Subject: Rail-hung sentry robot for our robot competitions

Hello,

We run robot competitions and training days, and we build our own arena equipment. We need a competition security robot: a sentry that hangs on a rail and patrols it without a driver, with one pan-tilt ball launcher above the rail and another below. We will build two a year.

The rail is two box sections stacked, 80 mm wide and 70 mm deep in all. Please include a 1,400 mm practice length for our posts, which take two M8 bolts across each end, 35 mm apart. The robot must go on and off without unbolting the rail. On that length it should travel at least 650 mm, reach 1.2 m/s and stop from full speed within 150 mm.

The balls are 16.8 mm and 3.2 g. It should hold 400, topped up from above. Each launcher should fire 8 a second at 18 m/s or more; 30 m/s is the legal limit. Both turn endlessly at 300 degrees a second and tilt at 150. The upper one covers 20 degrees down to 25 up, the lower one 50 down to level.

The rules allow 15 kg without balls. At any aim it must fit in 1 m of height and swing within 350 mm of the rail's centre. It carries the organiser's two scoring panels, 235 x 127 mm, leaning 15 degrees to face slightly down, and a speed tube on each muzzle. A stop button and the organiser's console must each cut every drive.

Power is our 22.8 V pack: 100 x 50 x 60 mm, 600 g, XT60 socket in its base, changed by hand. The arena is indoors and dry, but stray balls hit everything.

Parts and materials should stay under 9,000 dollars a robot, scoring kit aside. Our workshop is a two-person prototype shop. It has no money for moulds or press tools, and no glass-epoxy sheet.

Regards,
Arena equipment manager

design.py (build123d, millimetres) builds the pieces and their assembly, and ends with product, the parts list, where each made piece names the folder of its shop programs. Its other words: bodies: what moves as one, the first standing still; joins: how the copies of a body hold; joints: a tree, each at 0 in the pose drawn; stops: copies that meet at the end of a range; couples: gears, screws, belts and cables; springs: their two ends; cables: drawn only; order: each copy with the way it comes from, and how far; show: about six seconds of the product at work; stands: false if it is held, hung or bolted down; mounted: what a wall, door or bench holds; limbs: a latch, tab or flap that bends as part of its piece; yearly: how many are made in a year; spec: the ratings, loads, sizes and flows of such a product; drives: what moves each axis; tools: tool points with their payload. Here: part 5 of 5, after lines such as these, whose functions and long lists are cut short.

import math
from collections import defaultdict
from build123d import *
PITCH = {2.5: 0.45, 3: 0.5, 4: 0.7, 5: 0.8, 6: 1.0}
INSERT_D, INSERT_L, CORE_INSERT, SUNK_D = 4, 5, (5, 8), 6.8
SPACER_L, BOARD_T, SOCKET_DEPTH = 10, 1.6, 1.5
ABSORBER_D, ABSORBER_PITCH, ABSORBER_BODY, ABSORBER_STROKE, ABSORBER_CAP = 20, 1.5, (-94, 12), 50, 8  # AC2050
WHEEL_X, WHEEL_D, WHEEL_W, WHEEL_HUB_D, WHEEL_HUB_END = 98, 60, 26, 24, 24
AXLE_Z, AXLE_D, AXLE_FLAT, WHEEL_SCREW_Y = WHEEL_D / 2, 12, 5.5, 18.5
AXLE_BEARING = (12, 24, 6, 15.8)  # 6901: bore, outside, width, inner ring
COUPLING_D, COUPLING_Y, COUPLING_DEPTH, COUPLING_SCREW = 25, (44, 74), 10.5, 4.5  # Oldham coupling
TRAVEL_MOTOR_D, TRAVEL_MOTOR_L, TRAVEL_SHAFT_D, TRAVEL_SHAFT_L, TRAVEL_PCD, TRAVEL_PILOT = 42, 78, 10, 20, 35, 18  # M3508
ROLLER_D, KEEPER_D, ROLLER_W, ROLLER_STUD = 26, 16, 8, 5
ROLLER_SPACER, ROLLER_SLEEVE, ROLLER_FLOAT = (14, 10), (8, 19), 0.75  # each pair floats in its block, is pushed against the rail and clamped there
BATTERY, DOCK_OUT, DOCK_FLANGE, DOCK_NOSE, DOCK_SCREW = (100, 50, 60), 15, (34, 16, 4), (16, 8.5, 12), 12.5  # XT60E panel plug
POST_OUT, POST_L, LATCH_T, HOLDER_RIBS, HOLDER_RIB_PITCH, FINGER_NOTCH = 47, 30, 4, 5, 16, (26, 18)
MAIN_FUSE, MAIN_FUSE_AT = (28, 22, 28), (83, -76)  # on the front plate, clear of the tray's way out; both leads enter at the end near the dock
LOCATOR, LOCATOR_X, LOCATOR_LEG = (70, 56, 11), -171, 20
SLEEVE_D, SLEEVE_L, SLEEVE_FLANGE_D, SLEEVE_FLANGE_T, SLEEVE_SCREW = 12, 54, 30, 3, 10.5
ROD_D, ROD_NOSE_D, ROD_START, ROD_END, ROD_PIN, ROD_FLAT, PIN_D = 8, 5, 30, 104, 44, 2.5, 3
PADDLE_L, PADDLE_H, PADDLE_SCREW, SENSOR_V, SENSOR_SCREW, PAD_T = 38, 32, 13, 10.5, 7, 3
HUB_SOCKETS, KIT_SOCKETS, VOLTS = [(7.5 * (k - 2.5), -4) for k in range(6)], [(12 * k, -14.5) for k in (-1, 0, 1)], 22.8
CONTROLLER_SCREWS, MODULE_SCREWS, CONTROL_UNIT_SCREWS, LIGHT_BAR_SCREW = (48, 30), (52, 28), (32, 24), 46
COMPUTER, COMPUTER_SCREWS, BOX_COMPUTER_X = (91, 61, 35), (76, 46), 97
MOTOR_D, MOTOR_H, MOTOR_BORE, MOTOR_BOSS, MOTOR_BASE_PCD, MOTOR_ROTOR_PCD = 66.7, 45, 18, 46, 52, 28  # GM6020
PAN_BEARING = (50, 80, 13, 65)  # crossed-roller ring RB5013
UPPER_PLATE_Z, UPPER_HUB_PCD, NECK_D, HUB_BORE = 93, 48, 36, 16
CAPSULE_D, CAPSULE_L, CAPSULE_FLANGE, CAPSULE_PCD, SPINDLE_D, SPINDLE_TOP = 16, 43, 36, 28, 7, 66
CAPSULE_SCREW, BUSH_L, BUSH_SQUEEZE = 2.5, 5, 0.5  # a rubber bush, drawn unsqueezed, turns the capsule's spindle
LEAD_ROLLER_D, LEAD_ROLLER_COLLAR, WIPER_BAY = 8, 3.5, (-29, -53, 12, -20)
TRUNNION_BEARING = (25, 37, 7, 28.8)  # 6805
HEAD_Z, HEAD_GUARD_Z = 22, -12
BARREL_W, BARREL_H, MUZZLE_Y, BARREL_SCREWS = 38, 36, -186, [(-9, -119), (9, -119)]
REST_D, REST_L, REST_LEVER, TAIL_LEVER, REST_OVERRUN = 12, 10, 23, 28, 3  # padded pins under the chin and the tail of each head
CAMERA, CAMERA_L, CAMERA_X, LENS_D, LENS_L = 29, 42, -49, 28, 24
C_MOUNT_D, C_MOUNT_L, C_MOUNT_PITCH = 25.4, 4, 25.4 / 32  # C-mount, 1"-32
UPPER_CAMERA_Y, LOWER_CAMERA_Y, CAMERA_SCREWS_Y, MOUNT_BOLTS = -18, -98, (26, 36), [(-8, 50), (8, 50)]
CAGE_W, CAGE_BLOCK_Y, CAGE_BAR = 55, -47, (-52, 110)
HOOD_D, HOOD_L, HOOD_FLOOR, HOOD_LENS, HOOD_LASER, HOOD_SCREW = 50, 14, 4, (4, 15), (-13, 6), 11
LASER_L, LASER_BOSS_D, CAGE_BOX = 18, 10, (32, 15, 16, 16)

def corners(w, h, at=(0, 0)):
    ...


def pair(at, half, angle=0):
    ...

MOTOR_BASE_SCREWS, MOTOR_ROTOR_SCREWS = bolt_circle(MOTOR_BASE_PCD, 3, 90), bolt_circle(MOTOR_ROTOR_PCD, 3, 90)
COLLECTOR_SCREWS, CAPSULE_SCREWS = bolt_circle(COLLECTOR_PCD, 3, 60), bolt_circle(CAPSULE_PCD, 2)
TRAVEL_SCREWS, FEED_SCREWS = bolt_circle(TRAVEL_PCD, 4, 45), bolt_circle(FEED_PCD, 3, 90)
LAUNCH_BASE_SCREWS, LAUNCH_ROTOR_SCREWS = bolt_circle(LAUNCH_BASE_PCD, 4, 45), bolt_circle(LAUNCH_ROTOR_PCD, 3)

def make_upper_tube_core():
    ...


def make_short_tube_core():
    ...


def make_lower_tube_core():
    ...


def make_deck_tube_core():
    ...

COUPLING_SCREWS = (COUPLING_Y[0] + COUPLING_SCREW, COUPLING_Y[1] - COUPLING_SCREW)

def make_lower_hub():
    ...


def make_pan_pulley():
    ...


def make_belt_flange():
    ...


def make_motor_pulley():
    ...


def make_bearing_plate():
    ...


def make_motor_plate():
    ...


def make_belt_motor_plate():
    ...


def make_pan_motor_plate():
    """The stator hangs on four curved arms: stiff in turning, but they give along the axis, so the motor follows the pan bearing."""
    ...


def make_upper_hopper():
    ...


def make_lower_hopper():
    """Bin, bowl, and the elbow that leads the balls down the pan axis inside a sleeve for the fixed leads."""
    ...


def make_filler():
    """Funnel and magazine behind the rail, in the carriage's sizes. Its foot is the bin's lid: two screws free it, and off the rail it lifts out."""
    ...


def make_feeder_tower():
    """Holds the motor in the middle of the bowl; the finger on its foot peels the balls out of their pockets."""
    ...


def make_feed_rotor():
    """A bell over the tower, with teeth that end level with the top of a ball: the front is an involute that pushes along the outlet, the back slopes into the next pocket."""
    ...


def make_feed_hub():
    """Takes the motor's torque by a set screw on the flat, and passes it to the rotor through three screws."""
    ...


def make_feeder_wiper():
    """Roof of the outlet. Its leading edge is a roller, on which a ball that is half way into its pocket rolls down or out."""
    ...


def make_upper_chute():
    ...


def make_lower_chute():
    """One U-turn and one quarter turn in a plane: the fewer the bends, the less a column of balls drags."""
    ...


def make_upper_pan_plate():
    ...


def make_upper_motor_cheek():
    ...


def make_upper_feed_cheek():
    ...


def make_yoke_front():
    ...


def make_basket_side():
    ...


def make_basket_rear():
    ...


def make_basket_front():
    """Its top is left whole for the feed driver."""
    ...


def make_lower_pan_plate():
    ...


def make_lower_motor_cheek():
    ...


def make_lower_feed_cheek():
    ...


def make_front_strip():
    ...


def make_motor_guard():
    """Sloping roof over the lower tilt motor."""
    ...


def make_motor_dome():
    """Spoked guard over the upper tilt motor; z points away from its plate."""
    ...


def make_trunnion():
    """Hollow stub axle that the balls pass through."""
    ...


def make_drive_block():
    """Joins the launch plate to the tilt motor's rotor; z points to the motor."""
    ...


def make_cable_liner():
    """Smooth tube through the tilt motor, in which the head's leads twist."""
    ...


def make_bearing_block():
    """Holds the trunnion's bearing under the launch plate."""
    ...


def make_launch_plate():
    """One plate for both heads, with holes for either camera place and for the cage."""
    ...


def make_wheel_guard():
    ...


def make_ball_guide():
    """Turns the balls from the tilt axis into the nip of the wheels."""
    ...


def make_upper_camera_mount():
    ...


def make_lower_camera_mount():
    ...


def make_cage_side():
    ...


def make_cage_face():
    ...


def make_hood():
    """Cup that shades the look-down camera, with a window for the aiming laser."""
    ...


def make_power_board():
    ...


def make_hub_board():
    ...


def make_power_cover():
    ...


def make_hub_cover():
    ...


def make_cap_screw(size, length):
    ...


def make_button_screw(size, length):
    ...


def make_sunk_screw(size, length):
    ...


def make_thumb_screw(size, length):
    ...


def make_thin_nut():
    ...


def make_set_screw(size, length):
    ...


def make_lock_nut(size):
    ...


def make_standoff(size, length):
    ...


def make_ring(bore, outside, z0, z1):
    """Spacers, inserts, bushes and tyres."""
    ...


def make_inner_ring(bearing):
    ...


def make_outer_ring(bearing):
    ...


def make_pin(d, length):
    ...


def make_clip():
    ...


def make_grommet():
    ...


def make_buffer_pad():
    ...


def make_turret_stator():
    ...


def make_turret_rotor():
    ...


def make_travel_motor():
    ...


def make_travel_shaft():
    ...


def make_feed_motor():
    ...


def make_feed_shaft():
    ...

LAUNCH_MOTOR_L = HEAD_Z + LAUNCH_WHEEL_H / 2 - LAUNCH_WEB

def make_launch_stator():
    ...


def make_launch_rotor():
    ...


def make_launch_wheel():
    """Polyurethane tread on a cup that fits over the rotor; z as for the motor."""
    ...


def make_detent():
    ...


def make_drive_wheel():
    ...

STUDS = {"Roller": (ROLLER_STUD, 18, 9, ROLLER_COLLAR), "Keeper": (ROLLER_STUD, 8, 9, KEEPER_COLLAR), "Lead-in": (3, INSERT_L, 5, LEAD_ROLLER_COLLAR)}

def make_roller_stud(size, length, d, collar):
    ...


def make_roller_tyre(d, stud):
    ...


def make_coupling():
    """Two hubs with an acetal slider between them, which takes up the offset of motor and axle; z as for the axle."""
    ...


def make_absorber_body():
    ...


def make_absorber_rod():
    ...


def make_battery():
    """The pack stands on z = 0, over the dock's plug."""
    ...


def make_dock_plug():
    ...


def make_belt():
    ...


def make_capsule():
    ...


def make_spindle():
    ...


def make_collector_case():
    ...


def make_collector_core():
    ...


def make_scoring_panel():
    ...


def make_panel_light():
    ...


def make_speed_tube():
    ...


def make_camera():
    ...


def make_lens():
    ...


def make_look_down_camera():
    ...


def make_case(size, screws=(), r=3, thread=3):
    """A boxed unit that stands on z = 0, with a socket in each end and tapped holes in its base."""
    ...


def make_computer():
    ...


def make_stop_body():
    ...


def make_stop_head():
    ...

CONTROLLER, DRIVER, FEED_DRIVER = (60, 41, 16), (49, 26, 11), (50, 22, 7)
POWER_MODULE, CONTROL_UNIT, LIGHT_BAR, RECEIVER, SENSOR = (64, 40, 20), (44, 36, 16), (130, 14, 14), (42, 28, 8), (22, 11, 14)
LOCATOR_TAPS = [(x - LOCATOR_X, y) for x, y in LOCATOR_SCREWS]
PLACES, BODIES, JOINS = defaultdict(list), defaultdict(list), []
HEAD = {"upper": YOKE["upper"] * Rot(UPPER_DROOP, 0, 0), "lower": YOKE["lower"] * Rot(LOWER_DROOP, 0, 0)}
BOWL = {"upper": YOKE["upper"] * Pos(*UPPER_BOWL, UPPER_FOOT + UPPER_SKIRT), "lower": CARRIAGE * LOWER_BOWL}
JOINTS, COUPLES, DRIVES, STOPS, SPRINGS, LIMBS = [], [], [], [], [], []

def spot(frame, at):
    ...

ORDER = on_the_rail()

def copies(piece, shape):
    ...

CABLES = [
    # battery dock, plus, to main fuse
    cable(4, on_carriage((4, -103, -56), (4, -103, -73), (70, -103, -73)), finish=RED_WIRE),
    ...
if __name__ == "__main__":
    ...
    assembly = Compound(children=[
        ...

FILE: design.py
        *copies("Lower hub", make_lower_hub()),  # Lower hub
        *copies("Pan pulley", make_pan_pulley()),  # Pan pulley
        *copies("Motor pulley", make_motor_pulley()),  # Motor pulley
        *copies("Bearing plate", make_bearing_plate()),  # Bearing plate
        *copies("Motor plate", make_motor_plate()),  # Motor plate
        *copies("Pan motor plate", make_pan_motor_plate()),  # Pan motor plate
        *copies("Upper hopper", make_upper_hopper()),  # Upper hopper
        *copies("Lower hopper", make_lower_hopper()),  # Lower hopper
        *copies("Filler", make_filler()),  # Filler
        *copies("Feed rotor", make_feed_rotor()),  # Feed rotor
        *copies("Feeder tower", make_feeder_tower()),  # Feeder tower
        *copies("Feeder wiper", make_feeder_wiper()),  # Feeder wiper
        *copies("Upper chute", make_upper_chute()),  # Upper chute
        *copies("Lower chute", make_lower_chute()),  # Lower chute
        *copies("Upper pan plate", make_upper_pan_plate()),  # Upper pan plate
        *copies("Upper motor cheek", make_upper_motor_cheek()),  # Upper motor cheek
        *copies("Upper feed cheek", make_upper_feed_cheek()),  # Upper feed cheek
        *copies("Yoke front", make_yoke_front()),  # Yoke front
        *copies("Basket side", make_basket_side()),  # Basket side
        *copies("Basket rear", make_basket_rear()),  # Basket rear
        *copies("Basket front", make_basket_front()),  # Basket front
        *copies("Lower pan plate", make_lower_pan_plate()),  # Lower pan plate
        *copies("Lower motor cheek", make_lower_motor_cheek()),  # Lower motor cheek
        *copies("Lower feed cheek", make_lower_feed_cheek()),  # Lower feed cheek
        *copies("Front strip", make_front_strip()),  # Front strip
        *copies("Motor guard", make_motor_guard()),  # Motor guard
        *copies("Motor dome", make_motor_dome()),  # Motor dome
        *copies("Trunnion", make_trunnion()),  # Trunnion
        *copies("Drive block", make_drive_block()),  # Drive block
        *copies("Cable liner", make_cable_liner()),  # Cable liner
        *copies("Bearing block", make_bearing_block()),  # Bearing block
        *copies("Launch plate", make_launch_plate()),  # Launch plate
        *copies("Wheel guard", make_wheel_guard()),  # Wheel guard
        *copies("Ball guide", make_ball_guide()),  # Ball guide
        *copies("Upper camera mount", make_upper_camera_mount()),  # Upper camera mount
        *copies("Lower camera mount", make_lower_camera_mount()),  # Lower camera mount
        *copies("Cage side", make_cage_side()),  # Cage side
        *copies("Cage face", make_cage_face()),  # Cage face
        *copies("Hood", make_hood()),  # Hood
        *copies("Power board", make_power_board()),  # Power board
        *copies("Hub board", make_hub_board()),  # Hub board
        *copies("Power cover", make_power_cover()),  # Power cover
        *copies("Hub cover", make_hub_cover()),  # Hub cover
        *copies("Upper tube core", make_upper_tube_core()),  # Upper tube core
        *copies("Short tube core", make_short_tube_core()),  # Short tube core
        *copies("Lower tube core", make_lower_tube_core()),  # Lower tube core
        *copies("Deck tube core", make_deck_tube_core()),  # Deck tube core
        *copies("Belt flange", make_belt_flange()),  # Belt flange
        *copies("Belt motor plate", make_belt_motor_plate()),  # Belt motor plate
        *copies("Feed hub", make_feed_hub()),  # Feed hub
        *copies("Turret stator", make_turret_stator()),  # Turret stator
        *copies("Turret rotor", make_turret_rotor()),  # Turret rotor
        *copies("Travel motor", make_travel_motor()),  # Travel motor
        *copies("Travel shaft", make_travel_shaft()),  # Travel shaft
        *copies("Feed motor", make_feed_motor()),  # Feed motor
        *copies("Feed shaft", make_feed_shaft()),  # Feed shaft
        *copies("Launch stator", make_launch_stator()),  # Launch stator
        *copies("Launch rotor", make_launch_rotor()),  # Launch rotor
        *copies("Rest pin", make_ring(4, REST_D, 0, REST_L)),  # Rest pin
        *copies("Launch wheel", make_launch_wheel()),  # Launch wheel
        *copies("Ball detent", make_detent()),  # Ball detent
        *copies("Drive wheel", make_drive_wheel()),  # Drive wheel
        *copies("Coupling", make_coupling()),  # Coupling
        *copies("Roller stud", make_roller_stud(*STUDS["Roller"])),  # Roller stud
        *copies("Roller tyre", make_roller_tyre(ROLLER_D, STUDS["Roller"])),  # Roller tyre
        *copies("Roller spacer", make_ring(5.3, ROLLER_SPACER[0], 0, ROLLER_SPACER[1])),  # Roller spacer
        *copies("Roller sleeve", make_ring(ROLLER_STUD, ROLLER_SLEEVE[0], 0, ROLLER_SLEEVE[1])),  # Roller sleeve
        *copies("Keeper stud", make_roller_stud(*STUDS["Keeper"])),  # Keeper stud
        *copies("Keeper tyre", make_roller_tyre(KEEPER_D, STUDS["Keeper"])),  # Keeper tyre
        *copies("Lead-in stud", make_roller_stud(*STUDS["Lead-in"])),  # Lead-in stud
        *copies("Lead-in tyre", make_roller_tyre(LEAD_ROLLER_D, STUDS["Lead-in"])),  # Lead-in tyre
        *copies("Pan ring inner", make_inner_ring(PAN_BEARING)),  # Pan ring inner
        *copies("Pan ring outer", make_outer_ring(PAN_BEARING)),  # Pan ring outer
        *copies("Belt", make_belt()),  # Belt
        *copies("Absorber body", make_absorber_body()),  # Absorber body
        *copies("Absorber rod", make_absorber_rod()),  # Absorber rod
        *copies("Slip ring capsule", make_capsule()),  # Slip ring capsule
        *copies("Slip ring spindle", make_spindle()),  # Slip ring spindle
        *copies("Spindle bush", make_ring(SPINDLE_D - BUSH_SQUEEZE, HUB_BORE + BUSH_SQUEEZE, -BUSH_L, 0)),  # Spindle bush
        *copies("Grommet", make_grommet()),  # Grommet
        *copies("Slip ring case", make_collector_case()),  # Slip ring case
        *copies("Slip ring core", make_collector_core()),  # Slip ring core
        *copies("Scoring panel", make_scoring_panel()),  # Scoring panel
        *copies("Panel light", make_panel_light()),  # Panel light
        *copies("Speed tube", make_speed_tube()),  # Speed tube
        *copies("Camera", make_camera()),  # Camera
        *copies("Lens", make_lens()),  # Lens
        *copies("Look-down camera", make_look_down_camera()),  # Look-down camera
        *copies("Laser", make_pin(HOOD_LASER[1], LASER_L)),  # Laser
        *copies("Computer", make_computer()),  # Computer
        *copies("Controller", make_case(CONTROLLER, corners(*CONTROLLER_SCREWS))),  # Controller
        *copies("Motor driver", make_case(DRIVER)),  # Motor driver
        *copies("Feed driver", make_case(FEED_DRIVER)),  # Feed driver
        *copies("Battery", make_battery()),  # Battery
        *copies("Dock plug", make_dock_plug()),  # Dock plug
        *copies("Main fuse", make_case(MAIN_FUSE)),  # Main fuse
        *copies("Power module", make_case(POWER_MODULE, corners(*MODULE_SCREWS))),  # Power module
        *copies("Scoring control unit", make_case(CONTROL_UNIT, corners(*CONTROL_UNIT_SCREWS))),  # Scoring control unit
        *copies("Light bar", make_case(LIGHT_BAR, pair((0, 0), LIGHT_BAR_SCREW), thread=4)),  # Light bar
        *copies("Locator", make_case(LOCATOR, LOCATOR_TAPS, 4)),  # Locator
        *copies("Radio receiver", make_case(RECEIVER)),  # Radio receiver
        *copies("Range sensor", make_case(SENSOR, pair((0, 0), SENSOR_SCREW), 1.5)),  # Range sensor
        *copies("Stop switch", make_stop_body()),  # Stop switch
        *copies("Stop button", make_stop_head()),  # Stop button
        *copies("Motor post", make_standoff(4, MOTOR_H)),  # Motor post
        *copies("Cage bar", make_standoff(3, CAGE_W)),  # Cage bar
        *copies("Battery post", make_ring(3, 8, 0, POST_L)),  # Battery post
        *copies("Locator leg", make_ring(3.2, 6, 0, LOCATOR_LEG)),  # Locator leg
        *copies("Board standoff", make_standoff(3, SPACER_L)),  # Board standoff
        *copies("Thumb screw M5x12", make_thumb_screw(5, 12)),  # Thumb screw M5x12
        *copies("Cap screw M3x5", make_cap_screw(3, 5)),  # Cap screw M3x5
        *copies("Cap screw M3x40", make_cap_screw(3, 40)),  # Cap screw M3x40
        *copies("Cap screw M3x45", make_cap_screw(3, 45)),  # Cap screw M3x45
        *copies("Cap screw M4x20", make_cap_screw(4, 20)),  # Cap screw M4x20
        *copies("Cap screw M6x85", make_cap_screw(6, 85)),  # Cap screw M6x85
        *copies("Screw M3x6", make_button_screw(3, 6)),  # Screw M3x6
        *copies("Screw M3x8", make_button_screw(3, 8)),  # Screw M3x8
        *copies("Sunk screw M3x8", make_sunk_screw(3, 8)),  # Sunk screw M3x8
        *copies("Screw M3x10", make_button_screw(3, 10)),  # Screw M3x10
        *copies("Screw M3x12", make_button_screw(3, 12)),  # Screw M3x12
        *copies("Screw M3x16", make_button_screw(3, 16)),  # Screw M3x16
        *copies("Screw M3x30", make_button_screw(3, 30)),  # Screw M3x30
        *copies("Screw M4x10", make_button_screw(4, 10)),  # Screw M4x10
        *copies("Screw M4x12", make_button_screw(4, 12)),  # Screw M4x12
        *copies("Screw M4x16", make_button_screw(4, 16)),  # Screw M4x16
        *copies("Screw M4x20", make_button_screw(4, 20)),  # Screw M4x20
        *copies("Screw M4x25", make_button_screw(4, 25)),  # Screw M4x25
        *copies("Screw M4x30", make_button_screw(4, 30)),  # Screw M4x30
        *copies("Screw M4x35", make_button_screw(4, 35)),  # Screw M4x35
        *copies("Set screw M4x6", make_set_screw(4, 6)),  # Set screw M4x6
        *copies("Set screw M4x8", make_set_screw(4, 8)),  # Set screw M4x8
        *copies("Lock nut M3", make_lock_nut(3)),  # Lock nut M3
        *copies("Lock nut M4", make_lock_nut(4)),  # Lock nut M4
        *copies("Lock nut M6", make_lock_nut(6)),  # Lock nut M6
        *copies("Thin nut M20", make_thin_nut()),  # Thin nut M20
        *copies("Screw M2.5x6", make_button_screw(2.5, 6)),  # Screw M2.5x6
        *copies("Insert M3x5", make_ring(3, INSERT_D, -INSERT_L, 0)),  # Insert M3x5
        *copies("Insert M4x8", make_ring(4, CORE_INSERT[0], -CORE_INSERT[1], 0)),  # Insert M4x8
        *copies("Axle clip", make_clip()),  # Axle clip
        *copies("Buffer pin", make_pin(PIN_D, SLEEVE_D)),  # Buffer pin
        *copies("Buffer pad", make_buffer_pad()),  # Buffer pad
        *copies("Axle bearing inner", make_inner_ring(AXLE_BEARING)),  # Axle bearing inner
        *copies("Axle bearing outer", make_outer_ring(AXLE_BEARING)),  # Axle bearing outer
        *copies("Trunnion bearing inner", make_inner_ring(TRUNNION_BEARING)),  # Trunnion bearing inner
        *copies("Trunnion bearing outer", make_outer_ring(TRUNNION_BEARING)),  # Trunnion bearing outer
    ])

SHEET, GUARD, NYLON, STEEL = "phenolic laminate", "PC", "PA12", "steel C45"
AL, AL63, AL52 = "aluminium 6061-T6", "aluminium 6063-T6", "aluminium 5052-H32"
BLACK, CHARCOAL, GREY, STONE = "#161618 plastic", "#2a2b2e plastic", "#6f7074 plastic", "#7d776c plastic"
PALE, CREAM, BRIGHT, DARK = "#c9c4b8 plastic", "#ece4bc plastic", "aluminium", "black anodised"
GM6020 = "direct-drive brushless motor GM6020 with driver and absolute encoder, 24 V 1.62 A 1.2 N m"
M3508 = "brushless gear motor M3508 P19 with rotor sensor, 24 V 10 A 3 N m"
M2006 = "brushless gear motor M2006 P36 with rotor sensor, 24 V 3 A 1 N m"
LAUNCH_MOTOR = "brushless outrunner motor 3508 with rotor sensor, 24 V 8 A 0.15 N m"
ROLLER, KEEPER = "polyurethane-coated track roller 26 x 8 with M5 stud", "acetal-coated track roller 16 x 8 with M5 stud"
LEAD_ROLLER = "miniature ball-bearing track roller 8 x 8 with M3 stud"
PAN_RING = "crossed-roller bearing RB5013, 50 x 80 x 13"
# both slip rings are made to order for these necks, with flying leads whose plugs are fitted after threading
CAPSULE, COLLECTOR = "capsule slip ring 16 mm, 36 ways of 2 A", "through-bore slip ring 24 x 52 with keyway, two pairs of 15 A, two buses and Ethernet"
ABSORBER = "self-compensating hydraulic shock absorber AC2050 with return spring, M20x1.5, stroke 50, 60 J"
ABSORBER_THREAD = [{"male": True, "d": ABSORBER_D, "pitch": ABSORBER_PITCH, "from": [0, 0, ABSORBER_BODY[1]], "to": [0, 0, ABSORBER_BODY[0]]}]
THUMB_THREAD = [{"male": True, "d": 5, "pitch": PITCH[5], "from": [0, 0, 0], "to": [0, 0, -12]}]
COUPLING_THREADS = [{"male": False, "d": 4, "pitch": PITCH[4], "from": [COUPLING_D / 2, 0, z], "to": [TRAVEL_SHAFT_D / 2, 0, z]} for z in COUPLING_SCREWS]
PANEL = "large scoring panel AM12 with two lights, 24 V 3 W"
STOP = "latching emergency stop switch 22 mm, normally closed, 24 V 3 A"
STUD_THREAD = {kind: [{"male": True, "d": size, "pitch": PITCH[size], "from": [0, 0, 0], "to": [0, 0, -length]}] for kind, (size, length, *_) in STUDS.items()}
LENS_THREAD = [{"male": True, "d": C_MOUNT_D, "pitch": C_MOUNT_PITCH, "from": [0, 0, 0], "to": [0, 0, -C_MOUNT_L]}]
LENS_SEAT = [{"male": False, "d": C_MOUNT_D, "pitch": C_MOUNT_PITCH, "from": [0, 0, CAMERA / 2], "to": [0, C_MOUNT_L + 2, CAMERA / 2]}]
ROBOT_GRAMS, RAIL_GRAMS = 12600, 3400


def made(folder, material, finish):
    return {"folder": folder, "material": material, "finish": finish}


def unit(name, grams, finish, threads=()):
    return {"bought": name, "grams": grams, "finish": finish, **({"threads": threads} if threads else {})}


def taps(size, points, z, depth):
    return [{"male": False, "d": size, "pitch": PITCH[size], "from": [x, y, z], "to": [x, y, z + depth]} for x, y in points]


product = {
    "name": "Rail-hung twin-turret sentry robot",
    "yearly": 2,
    "pieces": {
        "Rail section": made("rail_section", AL63, BRIGHT),
        "Rail end": made("rail_end", AL52, BRIGHT),
        "Rail plug": made("rail_plug", NYLON, BLACK),
        "Front plate": made("front_plate", AL52, DARK),
        "Rear plate": made("rear_plate", AL52, DARK),
        "Wing": made("wing", GUARD, BLACK),
        "Left end wall": made("left_end_wall", AL52, DARK),
        "Right end wall": made("right_end_wall", AL52, DARK),
        "Box roof": made("box_roof", SHEET, BLACK),
        "Box floor": made("box_floor", SHEET, BLACK),
        "Deck": made("deck", AL52, DARK),
        "Rail fork": made("rail_fork", AL52, DARK),
        "Shelf": made("shelf", AL52, BRIGHT),
        "Upper frame tube": made("upper_frame_tube", AL63, BRIGHT),
        "Short frame tube": made("short_frame_tube", AL63, BRIGHT),
        "Lower frame tube": made("lower_frame_tube", AL63, DARK),
        "Deck tube": made("deck_tube", AL63, BRIGHT),
        "Corner block": made("corner_block", AL, DARK),
        "Gate block": made("gate_block", AL, BRIGHT),
        "Panel bracket": made("panel_bracket", AL, DARK),
        "Axle block": made("axle_block", AL, DARK),
        "Motor block": made("motor_block", AL, DARK),
        "Axle": made("axle", STEEL, "blackened steel"),
        "Roller block": made("roller_block", AL, BRIGHT),
        "Keeper block": made("keeper_block", AL, DARK),
        "Buffer sleeve": made("buffer_sleeve", AL, DARK),
        "Buffer rod": made("buffer_rod", STEEL, "blackened steel"),
        "Buffer spring": made("buffer_spring", "spring steel", "spring steel"),
        "Paddle": made("paddle", GUARD, PALE),
        "Battery holder": made("battery_holder", NYLON, BLACK),
        "Battery tray": made("battery_tray", AL52, DARK),
        "Battery latch": made("battery_latch", NYLON, GREY),
        "Pan housing": made("pan_housing", AL, DARK),
        "Clamp ring": made("clamp_ring", AL, DARK),
        "Upper hub": made("upper_hub", AL, DARK),
        "Lower hub": made("lower_hub", AL, DARK),
        "Pan pulley": made("pan_pulley", AL, DARK),
        "Motor pulley": made("motor_pulley", AL, BRIGHT),
        "Bearing plate": made("bearing_plate", SHEET, BLACK),
        "Motor plate": made("motor_plate", AL52, DARK),
        "Pan motor plate": made("pan_motor_plate", AL52, DARK),
        "Upper hopper": made("upper_hopper", NYLON, BLACK),
        "Lower hopper": made("lower_hopper", NYLON, BLACK),
        "Filler": made("filler", NYLON, BLACK),
        "Feed rotor": made("feed_rotor", NYLON, PALE),
        "Feeder tower": made("feeder_tower", NYLON, BLACK),
        "Feeder wiper": made("feeder_wiper", NYLON, BLACK),
        "Upper chute": made("upper_chute", NYLON, BLACK),
        "Lower chute": made("lower_chute", NYLON, BLACK),
        "Upper pan plate": made("upper_pan_plate", SHEET, BLACK),
        "Upper motor cheek": made("upper_motor_cheek", AL52, DARK),
        "Upper feed cheek": made("upper_feed_cheek", AL52, DARK),
        "Yoke front": made("yoke_front", GUARD, BLACK),
        "Basket side": made("basket_side", GUARD, BLACK),
        "Basket rear": made("basket_rear", GUARD, BLACK),
        "Basket front": made("basket_front", GUARD, BLACK),
        "Lower pan plate": made("lower_pan_plate", SHEET, BLACK),
        "Lower motor cheek": made("lower_motor_cheek", AL52, DARK),
        "Lower feed cheek": made("lower_feed_cheek", AL52, DARK),
        "Front strip": made("front_strip", GUARD, BLACK),
        "Motor guard": made("motor_guard", NYLON, BLACK),
        "Motor dome": made("motor_dome", NYLON, BLACK),
        "Trunnion": made("trunnion", AL, DARK),
        "Drive block": made("drive_block", AL, DARK),
        "Cable liner": made("cable_liner", NYLON, BLACK),
        "Bearing block": made("bearing_block", AL, DARK),
        "Launch plate": made("launch_plate", AL52, DARK),
        "Wheel guard": made("wheel_guard", GUARD, BLACK),
        "Ball guide": made("ball_guide", NYLON, BLACK),
        "Upper camera mount": made("upper_camera_mount", NYLON, PALE),
        "Lower camera mount": made("lower_camera_mount", NYLON, PALE),
        "Cage side": made("cage_side", GUARD, BLACK),
        "Cage face": made("cage_face", NYLON, STONE),
        "Hood": made("hood", "resin", CREAM),
        "Power board": made("power_board", "FR4", BLACK),
        "Hub board": made("hub_board", "FR4", BLACK),
        "Power cover": made("power_cover", NYLON, BLACK),
        "Hub cover": made("hub_cover", NYLON, PALE),
        "Upper tube core": made("upper_tube_core", NYLON, BLACK),
        "Short tube core": made("short_tube_core", NYLON, BLACK),
        "Lower tube core": made("lower_tube_core", NYLON, BLACK),
        "Deck tube core": made("deck_tube_core", NYLON, BLACK),
        "Belt flange": made("belt_flange", AL52, BRIGHT),
        "Belt motor plate": made("belt_motor_plate", AL52, DARK),
        "Feed hub": made("feed_hub", AL, BRIGHT),
        "Turret stator": unit(GM6020, 290, BLACK, taps(4, MOTOR_BASE_SCREWS, 0, 10)),
        "Turret rotor": unit(GM6020, 178, CHARCOAL, taps(4, MOTOR_ROTOR_SCREWS, MOTOR_H, -8)),
        "Travel motor": unit(M3508, 347, CHARCOAL, taps(4, TRAVEL_SCREWS, 0, -9)),
        "Travel shaft": unit(M3508, 18, "steel"),

        "Feed motor": unit(M2006, 82, CHARCOAL, taps(3, FEED_SCREWS, 0, -7)),
        "Feed shaft": unit(M2006, 8, "steel"),
        "Launch stator": unit(LAUNCH_MOTOR, 62, BLACK, taps(3, LAUNCH_BASE_SCREWS, 0, 7)),
        "Launch rotor": unit(LAUNCH_MOTOR, 48, CHARCOAL, taps(3, LAUNCH_ROTOR_SCREWS, LAUNCH_MOTOR_L, -7)),
        "Rest pin": unit("polyurethane-covered stop pin 12 x 10, tapped M4", 3, "black rubber", taps(4, [(0, 0)], 0, REST_L)),
        "Launch wheel": unit("polyurethane friction wheel 60 x 18 on an aluminium cup", 42, "#6f6842 plastic"),
        "Ball detent": unit("smooth-bodied light spring plunger 6 mm, stroke 3, 1.5 to 3 N", 2, "steel"),
        "Drive wheel": unit("polyurethane drive wheel 60 x 26, aluminium hub, bore 12", 105, "#4e2022 plastic",
                            [{"male": False, "d": 4, "pitch": PITCH[4], "from": [WHEEL_HUB_D / 2, 0, WHEEL_SCREW_Y], "to": [AXLE_D / 2, 0, WHEEL_SCREW_Y]}]),
        "Coupling": unit("Oldham coupling 25 x 30, bores 10 and 10, set screws, 4 N m", 30, BRIGHT, COUPLING_THREADS),
        "Roller stud": unit(ROLLER, 8, "steel", STUD_THREAD["Roller"]),
        "Roller tyre": unit(ROLLER, 8, "#a8282c plastic"),
        "Roller spacer": unit("aluminium spacer 5.3 x 14 x 10", 3.5, BRIGHT),
        "Roller sleeve": unit("steel round standoff M5 x 19, 8 across", 4.5, "steel", taps(5, [(0, 0)], 0, ROLLER_SLEEVE[1])),
        "Keeper stud": unit(KEEPER, 8, "steel", STUD_THREAD["Keeper"]),
        "Keeper tyre": unit(KEEPER, 3, "white plastic"),
        "Lead-in stud": unit(LEAD_ROLLER, 2, "steel", STUD_THREAD["Lead-in"]),
        "Lead-in tyre": unit(LEAD_ROLLER, 2, "steel"),
        "Pan ring inner": unit(PAN_RING, 120, "steel"),
        "Pan ring outer": unit(PAN_RING, 150, "steel"),
        "Belt": {**unit("timing belt HTD 420-5M-9", 14, "black rubber"), "material": "rubber"},
        "Absorber body": unit(ABSORBER, 150, "blackened steel", ABSORBER_THREAD),
        "Absorber rod": unit(ABSORBER, 30, "chrome"),
        "Slip ring capsule": unit(CAPSULE, 24, BLACK),
        "Slip ring spindle": unit(CAPSULE, 6, BLACK),
        "Spindle bush": {**unit("rubber bush 6.5 x 16.5 x 5", 1, "black rubber"), "material": "rubber"},
        "Grommet": {**unit("rubber grommet for an 8 mm hole in 3 mm sheet", 0.3, "black rubber"), "material": "rubber"},
        "Slip ring case": unit(COLLECTOR, 70, BLACK, taps(3, COLLECTOR_SCREWS, 0, 8)),
        "Slip ring core": unit(COLLECTOR, 30, BLACK),
        "Scoring panel": unit(PANEL, 400, "#262424 plastic"),
        "Panel light": unit(PANEL, 5, "white plastic"),
        "Speed tube": unit("17 mm ball speed monitor module SM01, 24 V 1 W", 90, CHARCOAL, taps(3, BARREL_SCREWS, HEAD_Z, -9)),
        "Camera": unit("global-shutter camera 29 x 29, C-mount, 3 W", 57, "#4a2024 paint", taps(3, [(0, y) for y in CAMERA_SCREWS_Y], 0, 6) + LENS_SEAT),
        "Lens": unit("C-mount lens 8 mm", 36, BLACK, LENS_THREAD),
        "Look-down camera": unit("wide-angle USB camera 5 V 1 W", 22, PALE, taps(3, pair((0, 0), HOOD_SCREW), 0, -7)),
        "Laser": unit("red dot laser module 6 x 18, 5 V 5 mW", 3, "brass"),
        "Computer": unit("vision computer Manifold 2 with fan, 15 to 27 V 25 W", 230, BLACK, taps(3, corners(*COMPUTER_SCREWS), 0, 8)),
        "Controller": unit("cased controller with inertial sensor, RoboMaster type C, 24 V 3 W", 38, CHARCOAL, taps(3, corners(*CONTROLLER_SCREWS), 0, 8)),
        "Motor driver": unit("brushless motor driver C620, 24 V 20 A, CAN", 35, CHARCOAL),
        "Feed driver": unit("brushless motor driver C610, 24 V 10 A, CAN", 17, CHARCOAL),
        "Battery": unit("lithium battery 6S 22.8 V 4.5 Ah 20 C with protection board, thermistor, switch and XT60 socket", 600, BLACK),
        "Dock plug": unit("panel plug XT60E-M, 60 A", 7, "#d8b020 plastic", taps(3, pair((0, 0), DOCK_SCREW), 0, DOCK_FLANGE[2])),
        "Main fuse": unit("closed holder with 30 A blade fuse, 32 V, for 6 mm2 leads", 25, BLACK),
        "Power module": unit("scoring kit power management module PM02, 24 V, three switched outputs", 110, CHARCOAL, taps(3, corners(*MODULE_SCREWS), 0, 8)),
        "Scoring control unit": unit("scoring kit main control module MC02, 24 V 2 W", 45, CHARCOAL, taps(3, corners(*CONTROL_UNIT_SCREWS), 0, 8)),
        "Light bar": unit("scoring kit light indicator module, 24 V 3 W", 45, "white plastic", taps(4, pair((0, 0), LIGHT_BAR_SCREW), 0, 8)),
        "Locator": unit("scoring kit UWB positioning module, 24 V 1 W", 55, "white plastic", taps(3, LOCATOR_TAPS, 0, 8)),
        "Radio receiver": unit("2.4 GHz radio receiver DR16, 5 V", 10, GREY),
        "Range sensor": unit("time-of-flight range sensor, 5 V 0.6 W", 6, BLACK, taps(3, pair((0, 0), SENSOR_SCREW), 0, 8)),
        "Stop switch": unit(STOP, 24, BLACK),
        "Stop button": unit(STOP, 12, "red plastic"),
        "Motor post": unit("aluminium hex standoff M4 x 45", 4, DARK, taps(4, [(0, 0)], 0, MOTOR_H)),
        "Cage bar": unit("aluminium hex standoff M3 x 55", 3, DARK, taps(3, [(0, 0)], 0, CAGE_W)),
        "Battery post": unit("aluminium round standoff M3 x 30", 3.5, BRIGHT, taps(3, [(0, 0)], 0, POST_L)),
        "Locator leg": unit("nylon spacer 3.2 x 6 x 20", 0.5, "white plastic"),
        "Board standoff": unit("nylon hex standoff M3 x 10", 0.3, "white plastic", taps(3, [(0, 0)], 0, SPACER_L)),
        "Thumb screw M5x12": unit("knurled thumb screw DIN 464 M5x12", 15, "blackened steel", THUMB_THREAD),
        "Cap screw M3x5": {"bought": "ISO4762 M3x5", "finish": "blackened steel"},
        "Cap screw M3x40": {"bought": "ISO4762 M3x40", "finish": "blackened steel"},
        "Cap screw M3x45": {"bought": "ISO4762 M3x45", "finish": "blackened steel"},
        "Cap screw M4x20": {"bought": "ISO4762 M4x20", "finish": "blackened steel"},
        "Cap screw M6x85": {"bought": "ISO4762 M6x85", "finish": "blackened steel"},
        "Screw M3x6": {"bought": "ISO7380 M3x6", "finish": "blackened steel"},
        "Screw M3x8": {"bought": "ISO7380 M3x8", "finish": "blackened steel"},
        "Sunk screw M3x8": {"bought": "ISO10642 M3x8", "finish": "blackened steel"},
        "Screw M3x10": {"bought": "ISO7380 M3x10", "finish": "blackened steel"},
        "Screw M3x12": {"bought": "ISO7380 M3x12", "finish": "blackened steel"},
        "Screw M3x16": {"bought": "ISO7380 M3x16", "finish": "blackened steel"},
        "Screw M3x30": {"bought": "ISO7380 M3x30", "finish": "blackened steel"},
        "Screw M4x10": {"bought": "ISO7380 M4x10", "finish": "blackened steel"},
        "Screw M4x12": {"bought": "ISO7380 M4x12", "finish": "blackened steel"},
        "Screw M4x16": {"bought": "ISO7380 M4x16", "finish": "blackened steel"},
        "Screw M4x20": {"bought": "ISO7380 M4x20", "finish": "blackened steel"},
        "Screw M4x25": {"bought": "ISO7380 M4x25", "finish": "blackened steel"},
        "Screw M4x30": {"bought": "ISO7380 M4x30", "finish": "blackened steel"},
        "Screw M4x35": {"bought": "ISO7380 M4x35", "finish": "blackened steel"},
        "Set screw M4x6": {"bought": "ISO4026 M4x6", "finish": "blackened steel"},
        "Set screw M4x8": {"bought": "ISO4026 M4x8", "finish": "blackened steel"},
        "Lock nut M3": {"bought": "ISO10511 M3"},
        "Lock nut M4": {"bought": "ISO10511 M4"},
        "Lock nut M6": {"bought": "ISO7040 M6"},
        "Thin nut M20": {"bought": "ISO4035 M20x1.5"},
        "Screw M2.5x6": {"bought": "ISO7380 M2.5x6", "finish": "blackened steel"},
        "Insert M3x5": {"bought": "INSERT M3x5"},
        "Insert M4x8": {"bought": "INSERT M4x8"},
        "Axle clip": {"bought": "DIN6799 9"},
        "Buffer pin": {"bought": "ISO2338 3x12"},
        "Buffer pad": {"bought": "FOOT 8x3"},
        "Axle bearing inner": {"bought": "BEARING 6901"},
        "Axle bearing outer": {"bought": "BEARING 6901"},
        "Trunnion bearing inner": {"bought": "BEARING 6805"},
        "Trunnion bearing outer": {"bought": "BEARING 6805"},
    },
    "bodies": dict(BODIES),
    "joins": JOINS,
    "joints": JOINTS,
    "stops": STOPS,
    "couples": COUPLES,
    "springs": SPRINGS,
    "limbs": LIMBS,
    "drives": DRIVES,
    "tools": [{"on": f"Speed tube-{k}", "at": spot(HEAD[which], (0, MUZZLE_Y, 0)), "payload_kg": 0.0032} for k, which in ((1, "lower"), (2, "upper"))]
             + [{"on": f"{which.capitalize()} hopper-1", "at": spot(BOWL[which], (0, 0, 50)), "payload_kg": kg} for which, kg in (("upper", 1.0), ("lower", 0.6))],
    "cables": CABLES,
    "order": ORDER,
    "stands": False,
    "mounted": ["Rail section-1", "Rail section-2"],
    "show": [
        {"move": {"travel": -260, "upper pan": -70, "upper tilt": 49, "lower pan": 60, "lower tilt": 28}, "seconds": 1.5},
        {"move": {"upper feed": 360, "lower feed": 360, **{name: 2160 for name in BODIES if "launch" in name}}, "seconds": 1, "steady": True},
        {"move": {"travel": 260, "upper pan": 110, "upper tilt": 19, "lower pan": -110, "lower tilt": 10}, "seconds": 2},
        {"move": {"upper feed": 720, "lower feed": 720, **{name: 4320 for name in BODIES if "launch" in name}}, "seconds": 1, "steady": True},
        {"move": {"travel": 0, "upper pan": 0, "upper tilt": 0, "lower pan": 0, "lower tilt": 0}, "seconds": 1.5},
    ],
    "spec": {"grams": ROBOT_GRAMS + RAIL_GRAMS, "volts": VOLTS},
}
